# Under-sink reverse osmosis drinking water system

## Who needs it and why
Households with hard or salty mains water want clean drinking water at the sink. They have one cupboard to spare and change the filters themselves.

## Goals
- At least 0.9 L/min from water at 25 °C, for 10 litres in a row.
- Shows the remaining life of each filter. Controls on the unit wipe clean, with no gaps.
- Starts and stops from its own faucet on the worktop.
- A leak inside raises an alarm and stops the water.

## Fits into
- **Cupboard:** unit at most 260 mm wide, 420 high, 450 deep. Filters are changed in place under 700 mm of clear height.
- **Mass:** at most 12 kg dry, so that one person can lift it.
- **Worktop:** 12 mm hole, up to 40 mm thick.
- **Tubes:** 9.53 mm for feed and purified water, 6.35 mm for drain. The installer's kit has an adaptor from 9.53 to the faucet's 6.35 mm end.
- **Supply:** our 24 V, 5 A adaptor, 5.5 x 2.5 mm plug.
- **Filters:** standard ten-inch cartridges, 248 to 254 mm long, up to 72 across, 28 bore; any membrane must be a dealer's stock size.

## Loads and environment
- Feed 0.1 to 0.4 MPa, 5 to 38 °C. Pressurised parts pass 1.2 MPa.
- Changing a filter: no screws, no step above 100 N.
- Faucet: at most 15 N to open; survives 100 N on its control and 50 N down on the spout's mouth.
- Spout: reach at least 100 mm, 210 mm free below the mouth, turns all the way round.
- Everything the water touches is approved for drinking water.

## Volume, cost, maker
- 20,000 a year.
- Works cost at most 130 US dollars, first filters included.
- Made by a plastics moulder with a small turning shop. It has no moulds that unscrew, and assembles by hand.

**Design reasoning**

## What 0.9 L/min asks for
A stock 3012 membrane element is rated at 400 US gallons a day: 400 x 3.785 / 1440 = 1.05 L/min. It wants about 0.7 MPa, and the mains give 0.4 at most, so a pump is needed. Sediment and chlorine must be removed first, and a last carbon stage improves the taste. That makes five stages: coarse sediment, granular carbon, fine sediment, membrane, carbon block.

The governing load is the 1.2 MPa test. On a cap sealed at 91.6 mm it pushes with 1.2 x π/4 x 91.6² = 7.9 kN.

## Five tall filters in one cupboard

| Question | Chosen | Alternative, and why it loses |
|---|---|---|
| 10 litres in a row | Make water on demand | A 10 litre tank 420 mm tall is 174 mm across even without its air cushion. Behind two rows of three places, 3 x 104 = 312 mm long, it makes 486 mm; the limit is 450 |
| Arrangement | Two rows, 110 mm apart at 104 mm pitch; the pump takes the sixth place | One row of five is 5 x 104 = 520 mm long; the limit is 450 |
| Filter change | Upright, out through the top | Lying filters, opened from the front, spill about half a litre each time |
| Plumbing | One welded channel block | Separate tubes need 14 hand-fitted ends at housings and valves alone |
| Starting | Pressure switch in the unit | A switch in the faucet needs a cable through the worktop |

The housings' rims stand 328 mm above the floor. The 298 mm element therefore clears its rim at 626 mm, and passes over the 373 mm high front at 671 mm, inside the 700 mm allowed.

## Holding pressure without unscrewing moulds
The housings are PP with 30% glass, which creeps less than plain PP. The barrel is 4 mm thick. The thinnest wall round the cartridge and cap is at the foot of the mouth: 1.2 x 45.8 / 3.6 = 15 MPa.

Each cap has an 86 x 4 mm thread on its outside, which two slides can mould. The thread inside the housing can't be moulded here, so it is chased on a lathe. About three turns engage, or about two with the cap 4 mm off the rim. The cap's 85 x 3 O-ring is squeezed by 3 - (91.6 - 86.5) / 2 = 0.45 mm, or 15%. Its mouth is 12 mm deep, so a long cartridge may hold the cap a little off the rim and the ring still seals.

A wrench with a 180 mm arm turns the cap. Four lugs on each housing's rim pass that torque into a deck, which spares the spigots below.

## Fourteen plug-in joints
Housings and valves plug into the block with 12 mm spigots. Each O-ring is squeezed by 2.5 - (16 - 12) / 2 = 0.5 mm, or 20%. At test pressure each spigot is pushed up by 1.2 x π/4 x 16² = 241 N, and the block gives a little. A step of 15.6 x 2 mm on each spigot enters the gland and backs the ring as it lifts.

The block is two PP plates with 6 x 6 mm channels between them, closed by hot-plate welding.

## Starting, stopping and leaks
Opening the faucet lets the outlet pressure fall. A switch that opens at 0.25 MPa closes again, and the controller runs the pump and opens the inlet valve. A check valve holds the pressure after shut-off. A second valve flushes the membrane to the drain. Pump and valves take 50 + 2 x 5 = 60 W, or 2.5 A.

The inlet valve sits after the first three filters, where grit can't reach its seat. The price is that it can't stop a leak upstream of it. Dams 4 mm high hold leaked water round a sensor board on the floor.

## A front that wipes clean
Five light bars show filter life and four icons show the state, all under one film. The two keys sense a finger through the unbroken front wall. Their marks are printed on it, because a film let into the wall would leave a groove 0.3 mm wide and 0.5 mm deep round each key.

## The faucet through a 12 mm hole
An M10 x 1 shank passes the hole. Its 4 mm bore carries 1.05 L/min at 1.4 m/s. A ceramic headwork turns a quarter turn; with the lever's tip 50 mm from its axis, it may need 15 x 0.05 = 0.75 N m. The order limits it to 0.6 N m.

The spout is 10 x 1 mm tube, bent at 57 mm radius. Its mouth is 124 mm out, so 50 N there gives 6.2 N m: 107 MPa in the tube and 134 MPa in the foot's 7.95 mm spigot. The foot is bronze, because stainless turning in stainless tends to gall.

## Pieces, materials and processes at 20,000 a year

| Pieces | Material | Process | What it asks of the shape |
|---|---|---|---|
| Covers, base, frame, deck, bezel, display plate | ABS | Injection moulding | Main walls of 2.5 to 3 mm, draft, cored bosses |
| Light bars, icon lenses | PC | Injection moulding | Straight pull |
| Label | PC film | Die cutting | One thickness |
| Key marks | Ink | Pad printing on the front cover | Flat, smooth wall |
| Channel block | PP | Moulding, hot-plate welding, tapping | Matching ribs with 0.75 mm to melt |
| Housings | PP-GF30 | Moulding, thread chased, holes drilled, membrane housing's side port tapped | Gate where the outlet is drilled |
| Caps, wrench | PP-GF30 | Moulding | Slides for the cap's thread and groove |
| Pump seat | EPDM | Compression moulding | Even walls |
| Washers | EPDM | Die cutting | Flat |
| Boards | FR4 | Etching, soldering | Free rings round screws |
| Faucet body, sleeve, shank, handle, lever, base ring | Stainless 304 | Turning; body and handle also milled and drilled, the handle's spline broached | Chamfers, thread reliefs |
| Spout | Stainless 304 | Tube bending | Straight ends |
| Spout foot | Phosphor bronze | Turning | Plain grooves |
| Clamp plate | Stainless 304 | Stamping | Flat |

**Bought:** pump, valves, switches, check valve, headwork, fittings, tubes, filters, DC socket, feet, O-rings, copper sealing ring, nuts and screws.

**Serving the cost aim:** one mould makes all four filter housings, one makes all five caps, and one side cover fits both sides. Both valves share one mounting, and the filters are stock sizes.

## Order of assembly
1. Weld the block and test its channels. Fit check valve, O-rings, switches, fittings, valves and pump seat.
2. Plug in the housings, turn the module over onto its rims and screw them from below.
3. Screw on base and back cover; stand the unit on its feet.
4. Print the key marks on the front cover. Build the front with display, frame, controller and pump, and set it in place. Connect tubes and leads, then fit the deck.
5. Fit side covers, filters and caps, and test for leaks. Add wrench and lid.
6. Braze and polish the faucet, then fit headwork, handle, spout and clamping parts.

## Check against the brief

| Target | Verdict |
|---|---|
| 0.9 L/min for 10 litres | To be tested; element rated 1.05 |
| Filter life shown; no gaps at controls | Met: five bars; the key marks are printed on the smooth wall |
| Starts and stops from the faucet | To be tested with the real switch |
| Leak: alarm and stop | **Missed in part:** the alarm sounds, but a leak at the first three filters keeps running. A further valve, closed at rest and behind a strainer, must go into the feed tube ahead of the unit, open before the controller reads the low-pressure switch and shut with the inlet valve; it adds about 5 W. Its place in the cupboard and its lead's way out of the unit have still to be worked out |
| 260 x 420 x 450 mm | Met: 235 x 373 x 405, display included |
| 700 mm clear height | Height met: 671, over the unit's front. **Open:** the wrench also needs about 135 mm free on each side of the unit, which the brief doesn't promise. The buyer must say whether the cupboard has it; if not, the wrench must be cranked to swing above the case |
| 12 kg | Met by estimate: about 10 |
| Worktop 12 mm hole, 40 mm thick | Met: M10 shank, up to 44 mm |
| Tubes, 24 V 5 A supply | Met: 9.53, 9.53 and 6.35 mm; 2.5 A, or 65 / 24 = 2.7 A with the feed valve |
| Standard filters | Met up to 251 mm long: 247 mm between the knife edges, and the cap may stand 4 mm off. At 254 mm each end must let its edge in by 1.5 mm: to be tested with hard-ended carbon cartridges. Width and bore met: 72 mm passes the caps' 76.8 mm bore, and 28 mm slips over 27.5 mm fins |
| Feed 0.1 to 0.4 MPa, 5 to 38 °C | To be tested; cold water lowers the flow |
| 1.2 MPa | To be tested; local peaks estimated at 34 MPa in the caps' corners |
| No screws, 100 N | **Missed at worst:** caps need up to 100 N, but the membrane's stem seals may need 125 N (estimates). The stem's socket must be widened until the pull tests within 100 N and still no brine passes the seals. The caps' 100 N leaves no margin and must be tested too, as must the pull that frees the lid's four clips |
| 15 N to open | To be tested; 12 N if the headwork keeps to 0.6 N m |
| 100 N on the control | Lever met at 73 MPa, as soft 304 yields at about 205; headwork to be tested |
| 50 N on the spout | **Open:** brazing softens the bronze, which then yields at about the 134 MPa reached. The foot needs an alloy that stays clearly stronger after brazing, and then a test |
| Reach, free height, full turn | Met: 124 mm, 238 mm, no stop |
| Drinking water approval | To be tested |
| 130 dollars | Not costed; pieces, bought parts and hand work must be priced before release |

Other weak spots:
- The low-pressure switch senses the raw feed, so a clogged filter doesn't stop the pump. The switch must move to the channel between the third filter and the inlet valve.
- The housings have no vent or drain. The user must shut the feed and run the faucet before opening a cap. If that is forgotten, 0.4 x π/4 x 91.6² = 2.6 kN still pushes on it, so each cap must get a push-button vent that also holds 1.2 MPa. Its place in the cap, its seal and its spring have still to be worked out. The feed valve shuts at rest and so hides an open feed from the vent; the user must also unplug the unit after running the faucet, or it may start with a cap off.
- The block's plates may warp before welding; nests and screws must hold them flat.
- The slides' joint crosses the caps' O-ring groove, and may leave 0.02 mm at most.

The model that follows doesn't have the feed valve, the wider stem socket, the caps' vents, the moved switch or the spout foot's stronger alloy yet, and can't be released without them.

design.py (build123d, millimetres) builds the pieces and their assembly, and ends with product, the parts list, where each made piece names the folder of its shop programs. Its other words: bodies: what moves as one, the first standing still; joins: how the copies of a body hold; joints: a tree, each at 0 in the pose drawn; after: joints that move first; holds_by: the pair that keeps a setting, or hand, or load; cables: drawn only; order: each copy with the way it comes from, and how far; show: about six seconds of the product at work; stands: false if it is held, hung or bolted down; mounted: what a wall, door or bench holds; comes_out: pulls right out; in_place: wound, tied or threaded where it sits; limbs: a latch, tab or flap that bends as part of its piece; yearly: how many are made in a year; spec: the ratings, loads, sizes and flows of such a product; lead: screwed in along its way. Part 1 of 2:

FILE: design.py
"""Five-stage under-sink reverse osmosis system with its gooseneck faucet."""

from functools import cache
from math import asin, cos, degrees, radians, sin, sqrt, tan

from build123d import *


# Case; the front face is y = 0
WIDTH, HEIGHT, DEPTH = 235, 373, 392
CORNER, ROOF_R, SIDE_R = 37, 950, 7000
WALL, GAP, PLAY = 2.5, 0.4, 0.3
FOOT_D, FOOT_H = 20, 3
FRONT_DEEP, BLEND_WIDE, BLEND_DEEP, EDGE_R = 30, 20, 3, 7
SEAM_LOW, SEAM_HIGH = 40, 332
MID = (SEAM_LOW + SEAM_HIGH) / 2
DRAFT, COVER_DRAFT = 0.6, 1
SLOPE = sin(radians(DRAFT))

# Display and touch keys
DISPLAY_Z, DISPLAY_D, RING_D, PROUD, LABEL_D, FILM = 275, 115, 130, 13, 112, 0.5
BAR, BARS = (4, 27), [(17 * k, 18.5) for k in range(-2, 3)]
ICON, ICONS = (8, 8), [(22.5 * (k - 1.5), -18.5) for k in range(4)]
KEYS = [(0, 170), (0, 129)]  # capacitive: an electrode behind the wall senses the finger, and nothing moves; the marks are printed on the wall
DISPLAY_SCREWS = [(x, y) for x in (-47, 47) for y in (-14, 14)]
DISPLAY_SCREW_L = 9.5  # so short that even the case's longer screw stops clear of the display's face
WINDOW, BOARD_T, GUIDE_HEAD, WELL_H = 80, 1.6, 1.5, 11.5
DISPLAY_BOARD, KEY_STRIP = (106, 84), (44, 168)
DISPLAY_PLUG = (0, -33)

# Tapping screws 3.5 x 13 and their bosses
SCREW_D, SCREW_L, PILOT, CLEAR = 3.5, 13, 2.8, 3.8
BOSS_D, BOSS_H, POST_D, LUG_W, LUG_REACH = 7, 12, 14, 7.5, 7.5

# Frame, deck, base and back
FRAME_Y, BACK_Y, FRAME_INSET, FLANGE_H, TOWER_D = 30.5, 383.5, 5.2, 10, 18
DECK_Z, DECK_T, DECK_W, LIP_T, LIP_H, PAD_Z = 321, 3, 226, 1.2, 3, 12
COVER_SCREWS = [(x, z) for x in (-78, 78) for z in (36, 290)]
LOW_LUG_X, HIGH_LUG_X = 60, 95
LUG_YS = (FRAME_Y + WALL + LUG_REACH, BACK_Y - LUG_REACH)
TAB_X, TAB_ZS, RIB_X, RIB_RISE = 105, (MID - 120, MID + 120), 109, 140
CLIP_X, CLIP_YS, CLIP_W, CLIP_T, CATCH, CLIP_Z, CLIP_TAPER = 105, (170, 274), 18, 3, 0.8, 315, 20
PANEL_Z, PANEL_H, VENT, VENT_PITCH, VENTS, VENT_ZS = 220, 5, (40, 3.5), 9, 14, (125, 315)
GATE_ROOM = 1  # between the base's floor and the back cover's lower edge, which bears the gate's vestige
FEET = [(x, y) for x in (-69, 69) for y in (70, 345)]
WRENCH_Y, WRENCH_Z, WRENCH_T, WRENCH_ARM, PEG_D, PEGS, BARB = 270, 361, 4.5, 180, 8, (-75, -160), 0.3
CONTROL_BOARD, CONTROL_AT, CONTROL_PITCH = (96, 72), (-54, 180), (86, 62)
STANDOFF, HARNESS_AT, HARNESS_SLOT = 4, (-32, 120), (44, 16)  # the controller lies dry, in front of the frame
CONTROL_Y = FRAME_Y - STANDOFF
# Controller's plugs: first pin and pin pitch; supply, pump, valves and sensors each have their own kind, so that no lead fits where it would do harm
PLUGS = {"power": (-38, -16, 3.96), "pump": (-34, 23, 7.92), "inlet": (-28, -29, 2.5), "flush": (-15, -29, 2.5), "low": (6, -29, 2),
         "high": (17, -29, 2), "leak": (28, -29, 2), "display": (16, 29, 2.5)}
SENSORS = ("low", "high", "leak")
LEAK_BOARD, LEAK_Y, LEAK_HOLE, LEAK_PITCH = (22, 36), 172, 3, 14
STAKE_D, STAKE_HEAD, DAM_H = 2.8, (5.4, 1.2), 4

# Housings and caps
ROW_X, ROW_Y, PITCH = 55, 118, 104
STAGES = [(-ROW_X, ROW_Y + 2 * PITCH), (-ROW_X, ROW_Y + PITCH), (-ROW_X, ROW_Y), (ROW_X, ROW_Y + PITCH), (ROW_X, ROW_Y + 2 * PITCH)]
RIM_Z, RIM_D, FILTER_Z, MEMBRANE_Z = 328, 100, 68, 46
FILTERS, FLOORS = (0, 1, 2, 4), [FILTER_Z, FILTER_Z, FILTER_Z, MEMBRANE_Z, FILTER_Z]
SHELL, FLOOR_T, DOME_H, BORE_D = 4, 4.5, 25, 82.6
# Stub trapezoidal thread 86 x 4; the housing's is chased on the lathe for want of unscrewing cores
THREAD_D, THREAD_PITCH, THREAD_DEEP, THREAD_PLAY, FLANK, CREST, TROUGH = 86, 4, 1.6, 0.2, 15, 1.4, 1.6
THREAD_START, TURNS, THREAD_END, NECK_L = 26.5, 3.5, 28, 32  # under the rim
THREAD_LEAD = 1.7  # a chamfer at each end of the housing's thread, so that it runs out in no feather edge
ROOT_D = THREAD_D - 2 * THREAD_DEEP
MAJOR_D, MINOR_D = THREAD_D + 2 * THREAD_PLAY, ROOT_D + 2 * THREAD_PLAY
# Gland for a greased O-ring 85 x 3, so deep that a long cartridge may hold the cap 4 off the rim
MOUTH_D, MOUTH_DEEP, MOUTH_FLARE, MOUTH_LEAD, LAND_D, LAND_TOP, LAND_END, BACKUP_T = 91.6, 12, 0.8, 2, 86.5, 5, 10, 2
RING_GROOVE, LOWER_COLLAR_D = 4, 89.5  # the groove's lower collar keeps the ring on the cap, against suction and as the cap is unscrewed
SKIRT_L, SKIRT_BORE, CAP_H, CAP_D, NOTCH_D, NOTCH_R, NOTCH_Z, NOTCHES = 28, 76.8, 26.5, 86, 26, 50, 14, 6
CAP_FILLET = 3  # inside, where the roof and the notches' floors meet the skirt
SPIGOT_D, SPIGOT_L, SPIGOT_BORE, SHOULDER_D, OFFSET = 12, 10, 7.5, 18, 24
STEP_D, STEP_L = 15.6, 2  # a step on each spigot enters the gland, and still backs the O-ring when the pressure lifts the housing or valve
BAND_L, BAND_TAPER = 16, 6  # the membrane housing's thick neck runs on so far below its side port
POST_X, POST_Y, POST_DROP = 33, 6, 6  # off centre, so that a housing fits one way only
LOCK, LOCK_ANGLES = (7, 4), (30, 150, 210, 330)  # lugs on the rim that hand the wrench's torque to the deck
SEAT_H, SEAT_GAP, KNIFE_D, KNIFE_H, KNIFE_TIP = 20, 247, 35, 3.5, 0.8  # knife rings for 10 inch cartridges, 248 to 254 long
SEDIMENT_L, CARBON_L, CORE_D, GASKET_D, GASKET_T = 250, 248, 28, 45, 3  # the carbon ones over their gaskets
ELEMENT_L, ELEMENT_D, STEM_D, STEM_L, BRINE_Z = 298, 76, 17, 20, 205  # 3012 element
STEM_SEAL_ZS, CHECK_SEAL_Z = (5, 9.5), 8

# Manifold
PLATE_T, WELD_Z, PLATE_W, PLATE_YS, ACCESS_D, WEB_T = 3, 18, 194, (45.5, 371), 10, 2.4
CHANNEL_W, CURB, TRAP, WELD_W = 6, 1, 1.5, 2.5  # on each side of a channel: a curb that stops the weld, a flash trap and the weld rib
MELT_H = 0.75  # each rib stands so far past the weld, for the hot plate to melt and the press to squeeze into the traps
SOCKET_D, GLAND_D, GLAND_DEEP, LOW_PORT_Z = 20, 16, 3.3, 36  # gland for an O-ring 11.5 x 2.5
GLAND_LEAD, GLAND_FLARE, GLAND_EDGE_R = 1.5, 0.5, 0.3  # lead-in at each gland's mouth, to ISO 3601-2
CHECK_LEAD, CHECK_FLARE = 0.9, 0.3  # lead-in under one gland, for the check valve's O-ring
PORT_D, PORT_PITCH, PORT_DRILL, PORT_L = 13.16, 1.337, 11.8, 8  # G1/4
TUBE_D, TUBE_BORE, DRAIN_D = 9.53, 6.35, 6.35  # 3/8 and 1/4 inch push-fit tube
ELBOW_H, ELBOW_REACH, FITTING_D, CONNECTOR_H, INSERT = 18, 30, 19, 26, 18
REAR_Z, REAR_Y, NEAR_X, FAR_X = 60, 359, 35, 58
FEED, OUTLET, DRAIN, SUCTION = (-NEAR_X, REAR_Y), (NEAR_X, REAR_Y), (FAR_X, REAR_Y), (0, 131)
LOW_SWITCH, HIGH_SWITCH = (-18, 274), (18, 274)
VALVE_Y, VALVE_XS, VALVE_EAR, VALVE_FLANGE, VALVE_GRIP, VALVE_WEB = 58, (OFFSET / 2 - ROW_X, 57), 27.5, 10, 3, (5, 3)
VALVE_PORTS = [(x + s * OFFSET / 2, VALVE_Y) for x in VALVE_XS for s in (-1, 1)]
VALVE_SCREWS = [(x + s * VALVE_EAR, VALVE_Y) for x in VALVE_XS for s in (-1, 1)]
SIDE_SPIGOTS = [(x, y + (OFFSET if x < 0 else -OFFSET)) for x, y in STAGES]
SOCKETS = list(zip(STAGES + SIDE_SPIGOTS, FLOORS * 2)) + [(at, LOW_PORT_Z) for at in VALVE_PORTS]
PORTS = [(at, REAR_Z - ELBOW_H) for at in (FEED, OUTLET, DRAIN)] + [(at, LOW_PORT_Z) for at in (SUCTION, LOW_SWITCH, HIGH_SWITCH)]
POSTS = [((x + s * POST_X, y + (POST_Y if x < 0 else -POST_Y)), z - POST_DROP) for (x, y), z in zip(STAGES, FLOORS) for s in (-1, 1)]
PLATE_SCREWS = [(x, y) for x in (-88, 88) for y in (95, 290)]
DRAIN_X = 74  # an open gap parts the drain's weld from the drinking water's
CHANNELS = [
    [SIDE_SPIGOTS[0], FEED, (0, 345), (0, 292), LOW_SWITCH],  # feed
    [STAGES[0], SIDE_SPIGOTS[1]], [STAGES[1], SIDE_SPIGOTS[2]], [STAGES[2], VALVE_PORTS[0]],  # prefilters in series
    [VALVE_PORTS[1], (0, 89), SUCTION],  # inlet valve to pump
    [SIDE_SPIGOTS[3], (ROW_X, 76), VALVE_PORTS[2]], [VALVE_PORTS[3], (DRAIN_X, 76), (DRAIN_X, 345), DRAIN],  # concentrate
    [STAGES[3], SIDE_SPIGOTS[4]], [(ROW_X, HIGH_SWITCH[1]), HIGH_SWITCH], [STAGES[4], (NEAR_X, 346), OUTLET],  # permeate
]

# Pump
PUMP_Z, PUMP_L, NOSE_D, PUMP_PORT_Z, PORT_FACE, SIDE_PORT_Z = 45, 190, 50, 68, 51, 280
PORT_ANGLE = degrees(asin(PITCH / 2 / (PORT_FACE + ELBOW_H)))  # puts the pump's outlet under the membrane's inlet
MOUNT_Y, GROMMET_T, EYELET_D, EYELET_L, EYELET_T = 71.5, 5, 5.5, 4.5, 0.8
MOUNTS = [(ROW_X + x, z) for x in (-45, 45) for z in (160, 210)]

# Faucet; heights from the tip of its tail
FAUCET_AT, FAUCET_TURN = (248, 144, 0), 15
BODY_D, BODY_Z, BODY_H, VALVE_H = 33, 78.5, 85, 47
BASE_D, BASE_H, WASHER_D, WASHER_T, RECESS, CLAMP_T, NUT_AF, NUT_H = 43, 7, 26, 2, 1.5, 1, 14, 5
SHANK_D, TAIL_D, TAIL_L, SHANK_BORE = 10, 6.35, 18, 4  # M10 x 1 for a 12 mm hole; tail for a 1/4 inch push-fit
COLLAR_D, COLLAR_H, SHANK_IN, SHANK_THREAD, RELIEF = 12, 3, 10, 55, 2
HANDLE_D, SLEEVE_END, HANDLE_END, LEVER_X, LEVER_D, LEVER_TOP = 27, 31, 57, 38, 8, 50
SPOUT_D, SPOUT_WALL = 10, 1
SPOUT_RISE, SPOUT_R, SPOUT_ANGLE, SPOUT_TIP = 145, 57, 145, 35
# Ceramic headwork G3/8 with a 20-tooth spline
WORKS_D, WORKS_PITCH, WORKS_DOWN, WORKS_UP, SPLINE_D, SPLINE_L, TEETH = 16.662, 1.337, 19, 29, 8, 11.5, 20
FLANGE_X, SHOULDER_X, SLEEVE_X, CHAMBER_D, POCKET_D, POCKET_X = 16, 14.5, 7.5, 23, 9, -12
SLEEVE_BORE, NECK_BORE, NECK_DEEP, HUB_DRILL, HUB_DEEP = 24, 13, 2.5, 7.2, 16  # the sleeve admits a 15 mm deep socket
LEVER_FOOT, LEVER_IN, GRUB_X, GRUB_D, GRUB_L = 7.5, 6, 36, 4, 8  # the lever's brazed foot and the handle's set screw
INLET_D, INLET_LEAN, INLET_L, OUTLET_D, SHANK_SOCKET = 5, 12, 46, 4, 14
SWIVEL_BORE, SWIVEL_DEEP, SWIVEL_L, SWIVEL_WAY, SWIVEL_IN, GROOVE_D = 10.1, 20, 20, 4, 6, 7.7
SEAL_ZS, SEAL_W, KEEPER_Z, KEEPER_W, KEEPER_D = (3, 7), 2, 13, 4.2, 4  # for O-rings 7.5 x 1.5 and an M4 set screw
BRAZE, KEEPER_RELIEF = 0.05, 0.7
SEAL_LEAD, SEAL_FLARE = 1.2, 0.4  # lead-in for the swivel's O-rings, at the bore's mouth and again under the relief

UP, DOWN = (Align.CENTER, Align.CENTER, Align.MIN), (Align.CENTER, Align.CENTER, Align.MAX)
CUT = Mode.SUBTRACT


# Features that many pieces share
def turned(*profile):
    with BuildPart() as part:
        with BuildSketch(Plane.XZ):
            Polygon(*profile, align=None)
        revolve(axis=Axis.Z)
    return part.part


def tube(d, bore, z0, z1):
    return turned((bore / 2, z0), (d / 2, z0), (d / 2, z1), (bore / 2, z1))


def peg(d, h, bore=0):
    """A drafted peg or ring on z = 0, with these sizes at its tip."""
    lean = abs(h) * SLOPE
    return turned((max(bore / 2 - lean, 0), 0), (d / 2 + lean, 0), (d / 2, h), (bore / 2, h))


def boss(h):
    return peg(BOSS_D, h, PILOT)


def pilot_hole():
    return peg(PILOT - 2 * BOSS_H * SLOPE, BOSS_H)


def post_hollow(h):
    """The inside of a hollow post, with the screw's hole in its end."""
    r = POST_D / 2 - WALL
    return turned((0, 0), (r + h * SLOPE, 0), (r, h - WALL), (CLEAR / 2, h - WALL), (CLEAR / 2, h), (0, h))


def rib(length, width, h, r=0):
    """A drafted block on z = 0, with these sizes at its root."""
    with BuildPart() as part:
        with BuildSketch():
            RectangleRounded(length, width, r) if r else Rectangle(length, width)
        extrude(amount=h)
        draft(part.faces().filter_by(Axis.Z, reverse=True), Plane.XY if h > 0 else -Plane.XY, DRAFT)
    return part.part


def lug(way):
    """A lug for a screw that lies across the pull; its face is y = 0, and it reaches along +y."""
    with BuildPart() as part:
        with Locations((0, BOSS_H / 2, 0)):
            add(rib(LUG_W, BOSS_H, way * (LUG_REACH + BOSS_D / 2)))
        with Locations(Location((0, 0, way * LUG_REACH), (-90, 0, 0))):
            add(pilot_hole(), mode=CUT)
    return part.part


def lug_pocket(way):
    """Cores a lug out from the plate's other face."""
    return Pos(0, BOSS_H / 2, -way * WALL) * rib(LUG_W - 4, BOSS_H - 4, way * (WALL + LUG_REACH - 3.4))


def lug_places(z):
    return [Location((s * x, y, z), (0, 0, turn)) for s in (-1, 1) for x, y, turn in ((LOW_LUG_X, PAD_Z, 0), (HIGH_LUG_X, DECK_Z, 180))]


@cache
def outline(inset=0):
    """The case seen from the front."""
    with BuildSketch() as sketch:
        with Locations((0, FOOT_H + inset)):
            Rectangle(2 * WIDTH, 2 * HEIGHT, align=(Align.CENTER, Align.MIN))
        for centre, r in (((WIDTH / 2 - SIDE_R, MID), SIDE_R), ((SIDE_R - WIDTH / 2, MID), SIDE_R), ((0, HEIGHT - ROOF_R), ROOF_R)):
            with Locations(Location(centre, -90)):
                Circle(r - inset, mode=Mode.INTERSECT)
        fillet(sketch.vertices(), CORNER - inset)
    return sketch.sketch


def prism(inset, y0, y1):
    with BuildPart() as part:
        with BuildSketch(Plane.XZ.offset(-y1)):
            add(outline(inset))
        extrude(amount=y1 - y0)
    return part.part


def tray_body(inset, z, h):
    """The case behind the front cover, from a seam at z up or down by h."""
    with BuildPart() as part:
        add(prism(inset, 0, DEPTH + 1))
        with Locations((0, (FRONT_DEEP + GAP + DEPTH) / 2, z)):
            add(rib(2 * WIDTH, DEPTH - FRONT_DEEP - GAP, h), mode=Mode.INTERSECT)
    return part.part


def skin(z, h):
    return tray_body(0, z, h) - prism(WALL, 0, DEPTH + 1)


def front_body(inset):
    with BuildPart() as part:
        with BuildSketch(Plane.XY.offset(-FRONT_DEEP)):
            add(outline(inset))
        extrude(amount=FRONT_DEEP - inset)
        draft(part.faces().filter_by(Axis.Z, reverse=True), Plane.XY.offset(-FRONT_DEEP), COVER_DRAFT)
        face = part.faces().sort_by(Axis.Z)[-1]
        chamfer(face.edges(), BLEND_WIDE, BLEND_DEEP, reference=face)
        fillet(part.edges().filter_by_position(Axis.Z, -inset - BLEND_DEEP - 0.1, -inset - BLEND_DEEP + 0.1), EDGE_R - inset)
        fillet(part.faces().sort_by(Axis.Z)[-1].edges(), 10 * EDGE_R)
    return part.part


# Case
def make_front_cover():
    with BuildPart() as cover:
        add(front_body(0))
        add(front_body(WALL), mode=CUT)
        with Locations(*[(x, z, -WALL) for x, z in COVER_SCREWS]):
            add(boss(-BOSS_H))
        with BuildSketch():
            with Locations((0, DISPLAY_Z)):
                RectangleRounded(WINDOW, WINDOW, 8)
                with Locations(*DISPLAY_SCREWS):  # the display plate's bosses pass through and locate it
                    Circle(BOSS_D / 2 + PLAY)
        extrude(amount=-WALL, mode=CUT)
    return cover.part


def make_bezel():
    r, flare, ledge = DISPLAY_D / 2, (RING_D - DISPLAY_D) / 2, PROUD - FILM - WALL
    with BuildPart() as bezel:
        with BuildSketch(Plane.XZ):
            with BuildLine():
                Polyline((r + 0.1, flare), (r, PROUD), (LABEL_D / 2 + 0.25, PROUD), (LABEL_D / 2 + 0.15, ledge), (r - 3, ledge), (r - 2.9, flare),
                         (r - 1, 2), (r + 1, 0), (RING_D / 2, 0), (RING_D / 2, 0.8))
                RadiusArc((RING_D / 2, 0.8), (r + 0.1, flare), flare + 0.5)
            make_face()
        revolve(axis=Axis.Z)
    return bezel.part


def light_guide(size, play=0):
    """A flat head that shows, on a stem that reaches down to the lamps."""
    w, h = size
    with BuildPart() as guide:
        with BuildSketch(Plane.XY.offset(-GUIDE_HEAD)):
            RectangleRounded(w + 2 * play, h + 2 * play, BAR[0] / 2 - 0.05 + play)
        extrude(amount=GUIDE_HEAD - 0.2 + 2 * play)
        with Locations((0, 0, -GUIDE_HEAD)):
            add(rib(min(w, 5) - 1.2 + 2 * play, h - 2 + 2 * play, GUIDE_HEAD - WALL - WELL_H, 1))
    return guide.part


def make_light_bar():
    return light_guide(BAR)


def make_icon_lens():
    return light_guide(ICON)


def make_display_plate():
    """Its face is z = 0; a well round each light guide keeps the lamps apart."""
    with BuildPart() as plate:
        Cylinder(LABEL_D / 2 - GAP, WALL, align=DOWN)
        with Locations(*[(x, y, -WALL) for x, y in DISPLAY_SCREWS]):
            add(boss(FILM - PROUD))
        for size, places in ((BAR, BARS), (ICON, ICONS)):
            with Locations(*[(x, y, -WALL) for x, y in places]):
                add(rib(min(size[0], 5) + 2.4, size[1] + 1.6, -WELL_H, 2))
            with Locations(*places):
                add(light_guide(size, 0.1), mode=CUT)
    return plate.part


def make_display_label():
    return tube(LABEL_D, 0, 0, FILM)

def edge_clip():
    """Its groove takes the edge of a slot in the deck, and the groove's lower flank is the ramp that lets go; the tapered tip lets the lid tilt out."""
    x, lip, top = CLIP_X - 0.1, DECK_Z + DECK_T + LIP_H + 0.5, SEAM_HIGH + CORNER
    tip = CLIP_W / 2 - (lip - CLIP_Z) * tan(radians(CLIP_TAPER))
    with BuildPart() as clip:
        with Locations((CLIP_X + CATCH + 0.5 - CLIP_T / 2, 0, top)):
            add(rib(CLIP_T, CLIP_W + 1, CLIP_Z - top))
        with BuildSketch(Plane.XZ):
            Polygon((x, DECK_Z), (x + 2, DECK_Z - 1.7), (x + 2, lip), (x, lip), align=None)
            Polygon((x - 0.3, CLIP_Z), (x + 2, CLIP_Z), (x + 2, CLIP_Z + 5), align=None)
        extrude(amount=CLIP_W, both=True, mode=CUT)
        with BuildSketch(Plane.YZ):
            Polygon((-tip, CLIP_Z), (tip, CLIP_Z), (CLIP_W / 2 + 0.2, lip + 0.5), (CLIP_W, top), (-CLIP_W, top), (-CLIP_W / 2 - 0.2, lip + 0.5), align=None)
        extrude(amount=WIDTH, mode=Mode.INTERSECT)
    return clip.part


def snap_stud():
    """Four springy fingers with a bead, which hold the wrench against a shoulder."""
    r, top = PEG_D / 2, HEIGHT - WRENCH_Z
    with BuildPart() as stud:
        add(turned((r - 1.2, -1.6), (r - 0.3, -1.6), (r + BARB, -0.5), (r + BARB, -0.3), (r + 0.05, -0.05), (r + 0.05, WRENCH_T), (r + 0.6, WRENCH_T), (r + 0.7, top), (r - 1.4, top)))
        with Locations(*[Location((0, 0, -2), (0, 0, turn)) for turn in (0, 90)]):
            add(rib(2 * PEG_D, 1.4, top - 2), mode=CUT)
    return stud.part

def make_top_cover():
    with BuildPart() as cover:
        with Locations(*[Location((0, y, 0), (0, 0, turn)) for y in CLIP_YS for turn in (0, 180)]):
            add(edge_clip())
        with Locations(*[(0, WRENCH_Y + y, WRENCH_Z) for y in PEGS]):
            add(snap_stud())
        add(prism(WALL / 2, 0, DEPTH), mode=Mode.INTERSECT)
        add(skin(SEAM_HIGH, HEIGHT - SEAM_HIGH + 1))
    return cover.part


def make_side_cover():
    """The same both sides: it is turned over about its middle."""
    x, y0 = WIDTH / 2, FRONT_DEEP + GAP
    with BuildPart() as cover:
        add(prism(0, y0, DEPTH))
        add(prism(WALL, y0, DEPTH), mode=CUT)
        with Locations((x, 0, MID)):
            Box(CORNER, 2 * DEPTH, SEAM_HIGH - SEAM_LOW, mode=Mode.INTERSECT)
        chamfer(cover.faces().sort_by(Axis.X)[-1].edges(), GAP)
        with BuildPart():  # tongue, ribs and screw tabs
            add(prism(WALL + PLAY, y0 - 5, y0 + 2))
            add(prism(WALL / 2, y0, y0 + 2))
            add(prism(FRAME_INSET - GAP, 0, DEPTH), mode=CUT)
            with Locations(Plane.YZ.location * Pos(y0, MID)):
                add(rib(40, 240, x), mode=Mode.INTERSECT)
            with Locations(Plane.YZ.offset(x)):
                with Locations(*[(206, MID + k * RIB_RISE) for k in (-1, 0, 1)]):
                    add(rib(330, 1.6, RIB_X - x))
                with Locations(*[(BACK_Y + 1.5 * WALL, z) for z in TAB_ZS]):
                    add(rib(WALL + 0.25, 12, TAB_X - 6 - x))
            add(prism(WALL / 2, 0, DEPTH), mode=Mode.INTERSECT)
        with Locations(*[Location((TAB_X, BACK_Y, z), (90, 0, 0)) for z in TAB_ZS]):
            Cylinder(CLEAR / 2, 20, mode=CUT)
    return cover.part


def base_screws():
    return PLATE_SCREWS + [(s * LOW_LUG_X, y) for s in (-1, 1) for y in LUG_YS]


def stake_places():
    return [(s * LEAK_PITCH / 2, LEAK_Y, FOOT_H + WALL + BOARD_T) for s in (-1, 1)]


def make_base():
    with BuildPart() as base:
        with Locations(*[(x, y, FOOT_H) for x, y in base_screws()]):
            add(peg(POST_D, PAD_Z - FOOT_H))
        with Locations(*[(s * (RIB_X - 5), y, FOOT_H) for s in (-1, 1) for y in CLIP_YS]):  # gussets behind the side covers
            add(rib(10, 2.2, MID - RIB_RISE))
        with Locations(*[(0, y, FOOT_H) for y in LUG_YS]):  # dams that keep a leak in the tray until it wets the leak board
            add(rib(2 * RIB_X, 1.6, WALL + DAM_H))
        with Locations(*stake_places()):  # studs, staked hot over the leak board
            Cylinder(STAKE_D / 2, BOARD_T + WALL, align=DOWN)
            Cylinder(STAKE_HEAD[0] / 2, STAKE_HEAD[1], align=UP)
        add(prism(WALL / 2, 0, DEPTH), mode=Mode.INTERSECT)
        add(skin(SEAM_LOW, -SEAM_LOW))
        with Locations(*[(x, y, FOOT_H) for x, y in base_screws()]):
            add(post_hollow(PAD_Z - FOOT_H), mode=CUT)
    return base.part


def make_back_cover():
    with BuildPart() as cover:
        with BuildSketch():
            add(outline(WALL + PLAY))
            Rectangle(WIDTH, 2 * (FOOT_H + WALL + GATE_ROOM), mode=CUT)
        extrude(amount=-WALL)
        for inset, mode in ((0, Mode.ADD), (WALL, CUT)):  # raised panel
            with BuildSketch(Plane.XY.offset(inset - WALL)):
                with Locations((0, PANEL_Z)):
                    RectangleRounded(172 - 2 * inset, 260 - 2 * inset, 26 - inset)
            extrude(amount=-PANEL_H, taper=20, mode=mode)
        with BuildSketch(Plane.XY.offset(-WALL)):  # rim round the ports
            with Locations((0, REAR_Z)):
                SlotCenterToCenter(2 * FAR_X, 36)
                SlotCenterToCenter(2 * FAR_X, 32, mode=CUT)
        extrude(amount=-2)
        with Locations(*lug_places(0)):
            add(lug(1))
            add(lug_pocket(1), mode=CUT)
        with Locations(*[(s * TAB_X, z) for s in (-1, 1) for z in TAB_ZS]):
            add(peg(BOSS_D, BOSS_H - WALL))
            with Locations((0, 0, -WALL)):
                add(pilot_hole(), mode=CUT)
        with BuildSketch():
            with Locations((-FAR_X, REAR_Z)):  # DC socket M12, flats 11
                Circle(6.1)
                Rectangle(13, 11.2, mode=Mode.INTERSECT)
            with Locations(*[(x, REAR_Z) for x, _ in (FEED, OUTLET, DRAIN)]):
                Circle(FITTING_D / 2 + 0.5)
            with Locations(*[(0, z) for z in VENT_ZS]):  # vents for the pump's heat and the buzzer
                with GridLocations(VENT_PITCH, 0, VENTS, 1):
                    SlotOverall(*VENT, rotation=90)
        extrude(amount=-WALL - PANEL_H, mode=CUT)
    return cover.part


def make_frame():
    tower, reach = MOUNT_Y - FRAME_Y, FRAME_Y - BOSS_H
    with BuildPart() as frame:
        for inset, mode in ((0, Mode.ADD), (WALL, CUT)):
            with BuildPart(mode=mode) as pan:
                with BuildSketch(Plane.XY.offset(FLANGE_H)):
                    add(outline(FRAME_INSET + inset))
                extrude(amount=inset - WALL - FLANGE_H)
                draft(pan.faces().filter_by(Axis.Z, reverse=True), -Plane.XY.offset(FLANGE_H), COVER_DRAFT)
        with Locations(*[(x, z, -WALL) for x, z in COVER_SCREWS]):
            add(peg(POST_D, reach))
            add(post_hollow(reach), mode=CUT)
        with Locations((0, (KEYS[0][1] + KEYS[1][1]) / 2 - 2 * BOSS_H, 0)):  # holds the touch pads against the front wall
            add(peg(BOSS_D + 2, FRAME_Y - WALL - BOARD_T, BOSS_D - 1))
        with Locations(*MOUNTS):  # towers for the pump
            add(peg(TOWER_D, -tower))
            add(peg(TOWER_D - 2 * WALL, WALL - tower), mode=CUT)
            with Locations((0, 0, -tower)):
                add(peg(BOSS_D, BOSS_H - 2))
                add(pilot_hole(), mode=CUT)
        with Locations(CONTROL_AT):
            with GridLocations(*CONTROL_PITCH, 2, 2):
                add([peg(BOSS_D, STANDOFF), peg(BOSS_D - 1, STANDOFF - BOSS_H - 2)])
                with Locations(Location((0, 0, STANDOFF), (180, 0, 0))):
                    add(pilot_hole(), mode=CUT)
        with Locations(*lug_places(-WALL)):
            add(lug(-1))
            add(lug_pocket(-1), mode=CUT)
        with BuildSketch():  # the harness passes here, below the controller
            with Locations(HARNESS_AT):
                SlotOverall(*HARNESS_SLOT)
        extrude(amount=-WALL, mode=CUT)
    return frame.part


def lock_places(z=0):
    return [Rot(0, 0, angle) * Pos(RIM_D / 2, 0, z) for angle in LOCK_ANGLES]


def deck_openings(grow):
    """For the housings' rims and lugs, and for the top cover's clips."""
    with BuildSketch() as sketch:
        with Locations(*STAGES):
            Circle(RIM_D / 2 + PLAY + grow)
            with Locations(*lock_places()):
                Rectangle(LOCK[0] + 2 * (PLAY + grow), LOCK[1] + 2 * (PLAY + grow))
        with Locations(*[(s * (CLIP_X - CLIP_T / 2), y) for s in (-1, 1) for y in CLIP_YS]):
            Rectangle(CLIP_T + 2 * grow, CLIP_W + 2 * (PLAY + grow))
    return sketch.sketch


def make_deck():
    y0, y1 = FRAME_Y + WALL + PLAY, BACK_Y - PLAY
    with BuildPart() as deck:
        with BuildSketch():
            with Locations((0, (y0 + y1) / 2)):
                RectangleRounded(DECK_W, y1 - y0, 3)
            add(deck_openings(0), mode=CUT)
            with Locations(*[(s * HIGH_LUG_X, y) for s in (-1, 1) for y in LUG_YS]):
                Circle(CLEAR / 2, mode=CUT)
        extrude(amount=DECK_T)
        with BuildSketch(Plane.XY.offset(DECK_T)):  # lips round the edge and each opening keep drips on the deck
            with Locations((0, (y0 + y1) / 2)):
                RectangleRounded(2 * (RIB_X - PLAY), y1 - y0, 3)
                RectangleRounded(2 * (RIB_X - PLAY - LIP_T), y1 - y0 - 2 * LIP_T, 3 - LIP_T, mode=CUT)
            add(deck_openings(LIP_T))
            add(deck_openings(0), mode=CUT)
        extrude(amount=LIP_H)
        draft(deck.faces().filter_by(Axis.Z, reverse=True), Plane.XY, DRAFT)
        with Locations(*STAGES):  # lead-in for the rims
            Cone(RIM_D / 2 + PLAY + 0.8, RIM_D / 2 + PLAY - 0.4, 1.8, align=UP, mode=CUT)
        with Locations(*[(k * (DECK_W / 2 - 1.3), (y0 + y1) / 2) for k in (-1, 0, 1)]):
            add(rib(2, y1 - y0 - 8, -9))
    return deck.part


def make_wrench():
    with BuildPart() as wrench:
        with BuildSketch() as sketch:
            Circle(CAP_D / 2 + 13)
            with Locations((0, -WRENCH_ARM / 2)):
                SlotCenterToCenter(WRENCH_ARM, 30, rotation=90)
            fillet(sketch.vertices().filter_by_position(Axis.Y, -CAP_D, -1), 40)
            Circle(CAP_D / 2 + 0.5, mode=CUT)
            with PolarLocations(NOTCH_R - 6, NOTCHES):
                Circle(NOTCH_D / 2 - 6.5)
            fillet(sketch.vertices().filter_by(lambda v: Vector(v).length < NOTCH_R and abs(v.Y) > 1), 2)
        extrude(amount=WRENCH_T)
        draft(wrench.faces().filter_by(Axis.Z, reverse=True), Plane.XY, COVER_DRAFT)
        with Locations(*[(0, y) for y in PEGS]):
            Cylinder(PEG_D / 2, WRENCH_T, align=UP, mode=CUT)
    return wrench.part


# Water module
def thread_helix(d, tip, deep, z, turns):
    """The cap's ridge, or the housing's groove for it: tip wide at the diameter d, rising from z under the rim."""
    r, root = d / 2, tip + 2 * deep * tan(radians(FLANK))
    with BuildPart() as half_turn:
        with BuildSketch(Plane.XZ):
            Polygon((r - deep, -root / 2), (r, -tip / 2), (r, tip / 2), (r - deep, root / 2), align=None)
        sweep(path=Helix(THREAD_PITCH, THREAD_PITCH / 2, r, mode=Mode.PRIVATE), is_frenet=True)
    return [Pos(0, 0, k * THREAD_PITCH / 2 - z) * Rot(0, 0, 180 * k) * half_turn.part for k in range(round(2 * turns))]


def knife_ring(h):
    """Bites into a cartridge's end, so that no water passes round it."""
    r, foot = KNIFE_D / 2, 1.2 + abs(h) * SLOPE
    neck = h - KNIFE_H if h > 0 else h + KNIFE_H
    return turned((r - foot, 0), (r + foot, 0), (r + 1.2, neck), (r + KNIFE_TIP / 2, h), (r - KNIFE_TIP / 2, h), (r - 1.2, neck))


def core_pilot(d, bore, h, taper):
    """A tube with six fins that gather a cartridge's core over the length taper and centre it."""
    r = CORE_D / 2 - 0.3
    with BuildPart() as pilot:
        with PolarLocations(r, 6):
            add(rib(2 * r - d + 2, 2, h))
        add(turned((0, 0), (r + abs(h - taper) * SLOPE, 0), (r, h - taper), (d / 2 - 0.5, h), (0, h)), mode=Mode.INTERSECT)
        add(peg(d, h, bore))
    return pilot.part


def sump(top, wall):
    """A drafted cup with a domed floor: its room at wall = 0, its outside at wall = 1."""
    r, z, flat = BORE_D / 2 + wall * SHELL, (1 - wall) * FLOOR_T, SHOULDER_D / 2
    low = r - (top - DOME_H) * SLOPE
    with BuildPart() as cup:
        with BuildSketch(Plane.XZ):
            with BuildLine():
                dome = EllipticalCenterArc((flat, DOME_H), low - flat, DOME_H - z, start_angle=270, arc_size=89)
                Polyline(dome @ 1, (r, top), (0, top), (0, z), dome @ 0)
            make_face()
        revolve(axis=Axis.Z)
    return cup.part


def spigot():
    """Its end leads into the O-ring."""
    r = SPIGOT_D / 2
    return turned((0, 0), (r, 0), (r, 1.5 - SPIGOT_L), (r - 0.6, -SPIGOT_L), (0, -SPIGOT_L))


def housing(floor_z, seat):
    """With its neck plain, as it leaves the mould."""
    h, r = RIM_Z - floor_z, BORE_D / 2
    neck, top = MAJOR_D / 2 + SHELL, h - NECK_L - 5
    with BuildPart() as body:
        add(sump(top, 1))
        with Locations((0, 0, SEAT_H / 2)):
            with Locations((0, OFFSET)):
                add(peg(SHOULDER_D, -SEAT_H / 2))
            with Locations((-POST_X, POST_Y), (POST_X, POST_Y)):
                add(peg(BOSS_D, -SEAT_H / 2 - POST_DROP))
        add(sump(top, 0), mode=CUT)
        add(turned((r, top), (r + SHELL, top), (neck, h - NECK_L), (neck + 0.18, h - MOUTH_DEEP - 4), (RIM_D / 2 - 0.12, h - MOUTH_DEEP + 1), (RIM_D / 2, h - 1), (RIM_D / 2 - 0.8, h),
                   (MOUTH_D / 2 - 0.3, h), (MOUTH_D / 2 - 0.45, h - MOUTH_DEEP + 0.3), (r + 0.27, h - MOUTH_DEEP + 0.3)))
        with Locations(*lock_places(h - 1)):
            add(rib(*LOCK, DECK_Z - RIM_Z))
        with Locations((-POST_X, POST_Y, -POST_DROP), (POST_X, POST_Y, -POST_DROP)):
            add(pilot_hole(), mode=CUT)
        with Locations((0, 0, FLOOR_T)):
            add(seat)
        with Locations((0, 0), (0, OFFSET)):
            add([spigot(), peg(STEP_D, -STEP_L)])
        with Locations((0, OFFSET, SEAT_H / 2)):
            add(peg(SPIGOT_BORE - 0.3, -SPIGOT_L - SEAT_H / 2), mode=CUT)
        add(tube(SPIGOT_BORE, 0, -SPIGOT_L, FLOOR_T), mode=CUT)
    return body.part


def threaded(blank, floor_z):
    """Mouth, thread and run-out relief."""
    mouth, major, minor = MOUTH_D / 2, MAJOR_D / 2 + 0.1, MINOR_D / 2
    with BuildPart() as body:
        add(blank)
        with Locations((0, 0, RIM_Z - floor_z)):
            add(turned((0, 0), (mouth + MOUTH_FLARE, 0), (mouth, -MOUTH_LEAD), (mouth, -MOUTH_DEEP), (major, -MOUTH_DEEP), (minor, -MOUTH_DEEP - THREAD_LEAD),
                       (minor, THREAD_LEAD - THREAD_END), (major, -THREAD_END), (major, -NECK_L), (0, -NECK_L)), mode=CUT)
            add(thread_helix(MAJOR_D, TROUGH, THREAD_DEEP + 0.2, THREAD_START + THREAD_PITCH, TURNS + 1.5), mode=CUT)
    return body.part


def filter_blank():
    return housing(FILTER_Z, [knife_ring(SEAT_H - FLOOR_T), core_pilot(SPIGOT_D, SPIGOT_BORE + 0.8, SEAT_H - FLOOR_T + 17, 14)])


def make_filter_housing():
    return threaded(filter_blank(), FILTER_Z)


SIDE_PORT = Rot(0, 0, 180) * Pos(PORT_FACE, 0, SIDE_PORT_Z - MEMBRANE_Z) * Rot(0, 90, 0)


def membrane_blank():
    """Its side port lies along -x, the way that the mould's slide draws."""
    r, h = STEM_D / 2, STEM_L - 3
    stem_socket = turned((r + 0.1, 0), (r + 4.2, 0), (r + 4, h), (r + 3, h), (r + 0.25, h - 5))  # its funnel gathers the stem and leads the O-rings in
    wall, neck, top, low = (BORE_D + SHELL) / 2, MAJOR_D / 2 + SHELL, RIM_Z - MEMBRANE_Z - NECK_L, SIDE_PORT_Z - MEMBRANE_Z - BAND_L
    with BuildPart() as body:
        add(housing(MEMBRANE_Z, stem_socket), rotation=(0, 0, PORT_ANGLE))
        add(turned((wall, top), (neck, top), (neck - (top - low) * SLOPE, low), (wall + 1, low - BAND_TAPER), (wall, low - BAND_TAPER)))  # carries the hoop load round the port
        with Locations(SIDE_PORT * Pos(0, 0, -8.5)):
            add(peg(SOCKET_D + 1, 8.5))
    return body.part


def make_membrane_housing():
    with BuildPart() as body:
        add(threaded(membrane_blank(), MEMBRANE_Z))
        with Locations(SIDE_PORT):
            Cylinder(PORT_D / 2, PORT_L + 6, align=DOWN, mode=CUT)
    return body.part


def make_cap():
    root, land, backup, roof = ROOT_D / 2, LAND_D / 2, MOUTH_D / 2 - 0.2, CAP_H - FLOOR_T
    knife = FILTER_Z + SEAT_H + SEAT_GAP - RIM_Z - roof
    with BuildPart() as cap:
        # The O-ring lies in a groove above the thread, and the water presses it against the upper collar
        add(turned((0, -SKIRT_L), (root - 0.5, -SKIRT_L), (root, 0.5 - SKIRT_L), (root, -LAND_END - 0.3),
                   (LOWER_COLLAR_D / 2, -LAND_END), (LOWER_COLLAR_D / 2, -LAND_TOP - RING_GROOVE), (land, 0.1 - LAND_TOP - RING_GROOVE),
                   (land, -LAND_TOP - 0.1), (backup, -LAND_TOP), (backup, BACKUP_T - LAND_TOP), (land, BACKUP_T - LAND_TOP + 0.3), (land, -0.3), (backup, 0), (RIM_D / 2 - 1, 0),
                   (RIM_D / 2 - 1.1, SHELL), (CAP_D / 2, SHELL), (CAP_D / 2 - 0.3, CAP_H), (22, CAP_H), (21, CAP_H - 1), (4, CAP_H - 1), (3, CAP_H), (0, CAP_H)))
        fillet(cap.edges().filter_by(GeomType.CIRCLE).group_by(Axis.Z)[-1].sort_by(SortBy.RADIUS)[-1], 2 * SHELL)
        with Locations((0, 0, CAP_H)):
            with PolarLocations(NOTCH_R, NOTCHES):
                add(peg(NOTCH_D, NOTCH_Z - CAP_H), mode=CUT)
        with BuildPart(mode=CUT) as room:
            with Locations((0, 0, -SKIRT_L)):
                add(peg(SKIRT_BORE, SKIRT_L + roof))
            fillet(room.edges().group_by(Axis.Z)[-1], CAP_FILLET)
            with Locations((0, 0, roof)):
                with PolarLocations(NOTCH_R, NOTCHES):
                    add(peg(NOTCH_D + 2 * SHELL, NOTCH_Z - SHELL - roof), mode=CUT)
            fillet(room.edges().filter_by_position(Axis.Z, 0, NOTCH_Z - SHELL / 2).group_by(SortBy.RADIUS)[-1], CAP_FILLET)
            with Locations((0, 0, roof)):
                with PolarLocations(23, NOTCHES):
                    add(rib(24, 3, NOTCH_Z - SHELL - roof), mode=CUT)
                add([knife_ring(knife), core_pilot(STEM_D + 5.5, STEM_D + 2, knife - 4.5, -4)], mode=CUT)
        add(thread_helix(THREAD_D, CREST, THREAD_DEEP + 0.2, THREAD_START, TURNS))
    return cap.part


@cache
def channels(width):
    with BuildSketch() as sketch:
        for a, b in [(Vector(a), Vector(b)) for run in CHANNELS for a, b in zip(run, run[1:])]:
            with Locations((a + b) / 2):
                SlotCenterToCenter((b - a).length, width, rotation=Vector(1, 0).get_signed_angle(b - a, Vector(0, 0, 1)))
    return sketch.sketch

def manifold_plate(way):
    """Either plate, with the melt stock on its ribs; the weld is z = 0, where curbs and screw pads meet."""
    inside = CHANNEL_W + 2 * (CURB + TRAP)
    with BuildPart() as plate:
        with BuildSketch(Plane.XY.offset(way * PLATE_T)):
            with Locations((0, sum(PLATE_YS) / 2)):
                RectangleRounded(PLATE_W, PLATE_YS[1] - PLATE_YS[0], 8)
            with Locations((0, LEAK_Y)):
                RectangleRounded(LEAK_BOARD[0] + 8, LEAK_BOARD[1] + 8, 4, mode=CUT)
        extrude(amount=way * PLATE_T)
        with BuildSketch(Plane.XY.offset(way * PLATE_T)):  # weld ribs round each channel and under each post
            add(channels(inside + 2 * WELD_W))
            with Locations(*[at for at, _ in POSTS]):
                Circle(ACCESS_D / 2 + WELD_W)
                Circle(ACCESS_D / 2, mode=CUT)
            add(channels(inside), mode=CUT)
        extrude(amount=-way * (PLATE_T + MELT_H))
        draft(plate.faces().filter_by(Axis.Z, reverse=True).filter_by_position(Axis.Z, -PLATE_T, PLATE_T), Plane.XY if way < 0 else -Plane.XY, DRAFT)
        with BuildSketch():
            add(channels(CHANNEL_W + 2 * CURB))
            add(channels(CHANNEL_W), mode=CUT)
            with Locations(*PLATE_SCREWS):
                Circle(BOSS_D / 2 + 0.5)
        extrude(amount=way * PLATE_T)
        with Locations(*PLATE_SCREWS):
            Cylinder(PILOT / 2, 4 * PLATE_T, mode=CUT)
    return plate.part


def make_lower_manifold():
    with BuildPart() as plate:
        add(manifold_plate(-1))
        with Locations(*[(*at, -2 * PLATE_T) for at, _ in POSTS]):
            add(peg(ACCESS_D, PLATE_T), mode=CUT)
    return plate.part

def socket(h, check_valve):
    """Takes a spigot; the greased O-ring goes in through a rounded lead-in."""
    r, gland, low = SPIGOT_D / 2 + 0.15, GLAND_D / 2, h - STEP_L - GLAND_DEEP
    mouth = [(gland + GLAND_FLARE, h), (gland, h - GLAND_LEAD)]
    throat = [(r + CHECK_FLARE, low), (r, low - CHECK_LEAD)] if check_valve else [(r, low)]
    lead_ins = mouth + throat if check_valve else mouth
    with BuildPart() as part:
        with BuildSketch(Plane.XZ) as section:
            Polygon((r - low * SLOPE, 0), (SOCKET_D / 2 + h * SLOPE, 0), (SOCKET_D / 2, h), *mouth, (gland, low), *throat, align=None)
            fillet([section.vertices().sort_by_distance(corner)[0] for corner in lead_ins], GLAND_EDGE_R)
        revolve(axis=Axis.Z)
    return part.part


def tapped_port(h):
    low = h - PORT_L - 1
    return turned((PORT_DRILL / 2 - low * SLOPE, 0), (SOCKET_D / 2 + h * SLOPE, 0), (SOCKET_D / 2, h), (PORT_D / 2, h), (PORT_D / 2, low), (PORT_DRILL / 2, low))


def make_upper_manifold():
    top, reach = 2 * PLATE_T, sqrt(POST_X**2 + POST_Y**2)
    with BuildPart() as plate:
        add(manifold_plate(1))
        with Locations(*[at for at, *_ in SOCKETS + PORTS]):
            Cylinder(CHANNEL_W / 2 - 0.1, top, align=UP, mode=CUT)
        add([Pos(*at, top) * socket(z - WELD_Z - top, check_valve=at == STAGES[3]) for at, z in SOCKETS])
        add([Pos(*at, top) * tapped_port(z - WELD_Z - top) for at, z in PORTS])
        add([Pos(*at, top) * peg(POST_D, z - WELD_Z - top) for at, z in POSTS])
        for k, (at, z) in enumerate(POSTS):  # webs carry the spigots' thrust from post to socket
            middle = Vector(*STAGES[k // 2], top)
            with Locations(Plane(middle, x_dir=Vector(*at, top) - middle, z_dir=(0, 0, 1))):
                with Locations((reach / 2 + 2, 0)):
                    add(rib(reach - POST_D, WEB_T, min(z - WELD_Z - top - 1, 24)))
        add([Pos(at) * post_hollow(z - WELD_Z) for at, z in POSTS], mode=CUT)
        with Locations(*[(*at, top) for at in VALVE_SCREWS]):
            add(boss(LOW_PORT_Z - WELD_Z - top))
        with Locations(*[(x, VALVE_Y, top) for x in VALVE_XS]):  # webs make one beam of each valve's bosses and sockets
            with GridLocations((OFFSET + SOCKET_D + 2 * VALVE_EAR - BOSS_D) / 4, 0, 3, 1):
                add(rib(*VALVE_WEB, LOW_PORT_Z - WELD_Z - top - 1))
        with Locations((ROW_X, ROW_Y, top)):  # locates the pump's seat
            add(tube(NOSE_D, NOSE_D - 2 * WALL, 0, PLATE_T))
    return plate.part


def make_pump_seat():
    h = PUMP_Z - WELD_Z - 2 * PLATE_T
    with BuildPart() as seat:
        add(tube(NOSE_D + 12, NOSE_D, 0, h + 6))
        add(tube(NOSE_D, 20, h - 5, h))
    return seat.part


# Boards
def make_display_board():
    with BuildPart() as board:
        with BuildSketch() as sketch:
            Rectangle(*DISPLAY_BOARD)
            Rectangle(*KEY_STRIP, align=(Align.CENTER, Align.MAX))
            fillet(sketch.vertices(), 2)
            with Locations(*DISPLAY_SCREWS):
                Circle(CLEAR / 2, mode=CUT)
        extrude(amount=BOARD_T)
    return board.part


def make_control_board():
    with BuildPart() as board:
        with BuildSketch():
            RectangleRounded(*CONTROL_BOARD, 2)
            with GridLocations(*CONTROL_PITCH, 2, 2):
                Circle(CLEAR / 2, mode=CUT)
        extrude(amount=BOARD_T)
    return board.part


def make_leak_board():
    with BuildPart() as board:
        with BuildSketch():
            RectangleRounded(*LEAK_BOARD, 2)
            with GridLocations(LEAK_PITCH, 0, 2, 1):
                Circle(LEAK_HOLE / 2, mode=CUT)
        extrude(amount=BOARD_T)
    return board.part


# Faucet; sleeve, headwork and handle are built along z, measured from the body's axis
def make_faucet_body():
    with BuildPart() as body:
        Cylinder(BODY_D / 2, BODY_H, align=UP)
        chamfer(body.edges().filter_by(GeomType.CIRCLE), 0.4)
        add(tube(SHANK_D, 0, 0, SHANK_SOCKET), mode=CUT)
        add(tube(SWIVEL_BORE, 0, BODY_H - SWIVEL_DEEP, BODY_H), mode=CUT)
        add(tube(OUTLET_D, 0, VALVE_H + CHAMBER_D / 4, BODY_H), mode=CUT)
        with Locations(Plane.YZ.location * Pos(0, VALVE_H)):  # sleeve's seat, valve chamber and inlet pocket
            for d, x in ((HANDLE_D + BRAZE, SLEEVE_X), (CHAMBER_D, FLANGE_X - WORKS_DOWN), (POCKET_D, POCKET_X)):
                add(tube(d, 0, x, BODY_D), mode=CUT)
        with Locations(Rot(0, -INLET_LEAN, 0)):
            add(turned((0, 0), (INLET_D / 2, 0), (INLET_D / 2, INLET_L), (0, INLET_L + 0.3 * INLET_D)), mode=CUT)
        with Locations((0, 0, BODY_H - SWIVEL_DEEP + KEEPER_Z)):  # M4, with a relief that lets the O-rings pass it
            Cylinder(SWIVEL_BORE / 2 + KEEPER_RELIEF, KEEPER_D + 2, mode=CUT)
            Cylinder(KEEPER_D / 2, BODY_D, rotation=(-90, 0, 0), align=UP, mode=CUT)
        with Locations((0, 0, BODY_H), (0, 0, BODY_H - SWIVEL_DEEP + KEEPER_Z - KEEPER_D / 2 - 1)):
            Cone(SWIVEL_BORE / 2, SWIVEL_BORE / 2 + SEAL_FLARE, SEAL_LEAD, align=DOWN, mode=CUT)
    return body.part


def make_valve_sleeve():
    with BuildPart() as sleeve:
        add(tube(HANDLE_D, WORKS_D, SLEEVE_X, SLEEVE_END))
        chamfer(sleeve.edges().filter_by(GeomType.CIRCLE).group_by(SortBy.RADIUS)[-1], 0.3)
        add(tube(SLEEVE_BORE, 0, SHOULDER_X, SLEEVE_END), mode=CUT)
    return sleeve.part


def spline():
    """The headwork's spline, with play."""
    radii = [(SPLINE_D / 2 + 0.1, 4), (HUB_DRILL / 2 + 0.15, 9), (SPLINE_D / 2 + 0.1, 14)]
    return [(r * cos(a := radians(360 * k / TEETH + turn - 9)), r * sin(a)) for k in range(TEETH) for r, turn in radii]


def make_handle():
    z = SLEEVE_END + 0.2
    with BuildPart() as hub:
        add(tube(HANDLE_D, 0, z, HANDLE_END))
        chamfer(hub.edges().filter_by(GeomType.CIRCLE), 0.3)
        add(turned((0, z), (NECK_BORE / 2, z), (NECK_BORE / 2, z + NECK_DEEP), (HUB_DRILL / 2, z + NECK_DEEP), (HUB_DRILL / 2, z + HUB_DEEP),
                   (0, z + HUB_DEEP + 0.3 * HUB_DRILL)), mode=CUT)
        with BuildSketch(Plane.XY.offset(z + NECK_DEEP)):
            Polygon(*spline(), align=None)
        extrude(amount=SPLINE_L + 0.3, mode=CUT)
        with Locations(Location((0, LEVER_FOOT, LEVER_X), (-90, 0, 0))):  # socket for the lever
            Cylinder(LEVER_D / 2, HANDLE_D, align=UP, mode=CUT)
        with Locations(Location((0, 0, GRUB_X), (90, 0, 0))):  # M4 from below
            Cylinder(GRUB_D / 2, HANDLE_D, align=UP, mode=CUT)
    return hub.part


def make_lever():
    with BuildPart() as lever:
        add(tube(LEVER_D - BRAZE, 0, LEVER_FOOT, LEVER_FOOT + LEVER_IN))
        add(tube(LEVER_D, 0, LEVER_FOOT + LEVER_IN, LEVER_TOP))
        ends = lever.edges().filter_by(GeomType.CIRCLE).sort_by(Axis.Z)
        chamfer([ends[0], ends[-1]], 0.4)
    return lever.part


def make_spout():
    with BuildPart() as spout:
        with BuildLine(Plane.XZ) as path:
            rise = Line((0, 0), (0, SPOUT_RISE))
            arc = CenterArc((SPOUT_R, SPOUT_RISE), SPOUT_R, 180, -SPOUT_ANGLE)
            PolarLine(arc @ 1, SPOUT_TIP, angle=90 - SPOUT_ANGLE)
        with BuildSketch():
            Circle(SPOUT_D / 2)
            Circle(SPOUT_D / 2 - SPOUT_WALL, mode=CUT)
        sweep(path=path.wire())
    return spout.part


def make_swivel():
    with BuildPart() as swivel:
        add(tube(SPOUT_D, SWIVEL_WAY, 0, SWIVEL_L))
        chamfer(swivel.edges().group_by(Axis.Z)[0].sort_by(SortBy.RADIUS)[-1], 0.3)
        add(tube(SPOUT_D - 2 * SPOUT_WALL - BRAZE, SWIVEL_WAY, SWIVEL_L, SWIVEL_L + SWIVEL_IN))
        for z, w in [(z, SEAL_W) for z in SEAL_ZS] + [(KEEPER_Z, KEEPER_W)]:
            add(tube(SPOUT_D, GROOVE_D, z - w / 2, z + w / 2), mode=CUT)
    return swivel.part


def make_shank():
    r, end = SHANK_D / 2, TAIL_L + SHANK_THREAD
    with BuildPart() as shank:
        add(turned((SHANK_BORE / 2, 0), (TAIL_D / 2 - 0.4, 0), (TAIL_D / 2, 0.4), (TAIL_D / 2, TAIL_L), (r - 0.8, TAIL_L), (r, TAIL_L + 0.8),
                   (r, BODY_Z - COLLAR_H), (SHANK_BORE / 2, BODY_Z - COLLAR_H)))
        add(tube(SHANK_D, SHANK_D - 1.5, end, end + RELIEF), mode=CUT)
        add(tube(COLLAR_D, SHANK_BORE, BODY_Z - COLLAR_H, BODY_Z))
        add(tube(SHANK_D - BRAZE, SHANK_BORE, BODY_Z, BODY_Z + SHANK_IN))
    return shank.part


def make_base_ring():
    with BuildPart() as ring:
        add(tube(BASE_D, COLLAR_D + 0.2, 0, BASE_H))
        chamfer(ring.edges().filter_by(GeomType.CIRCLE).group_by(SortBy.RADIUS)[-1], 0.5)
        add(tube(WASHER_D + 2, 0, 0, RECESS), mode=CUT)
    return ring.part


def make_rubber_washer():
    return tube(WASHER_D, SHANK_D + 0.2, 0, WASHER_T)


def make_clamp_plate():
    return tube(WASHER_D, SHANK_D + 0.5, 0, CLAMP_T)


# Bought parts
def make_screw(length=SCREW_L):
    return turned((0, -length), (0.35, -length), (SCREW_D / 2, 2.8 - length), (SCREW_D / 2, 0), (3.3, 0), (3.3, 1.7), (2.25, 2.9), (0, 2.9))


def make_set_screw(length):
    return turned((0, -length), (1.55, -length), (2, 0.5 - length), (2, 0), (0, 0))


def make_o_ring(bore, cord):
    with BuildPart() as ring:
        Torus((bore + cord) / 2, cord / 2)
    return ring.part
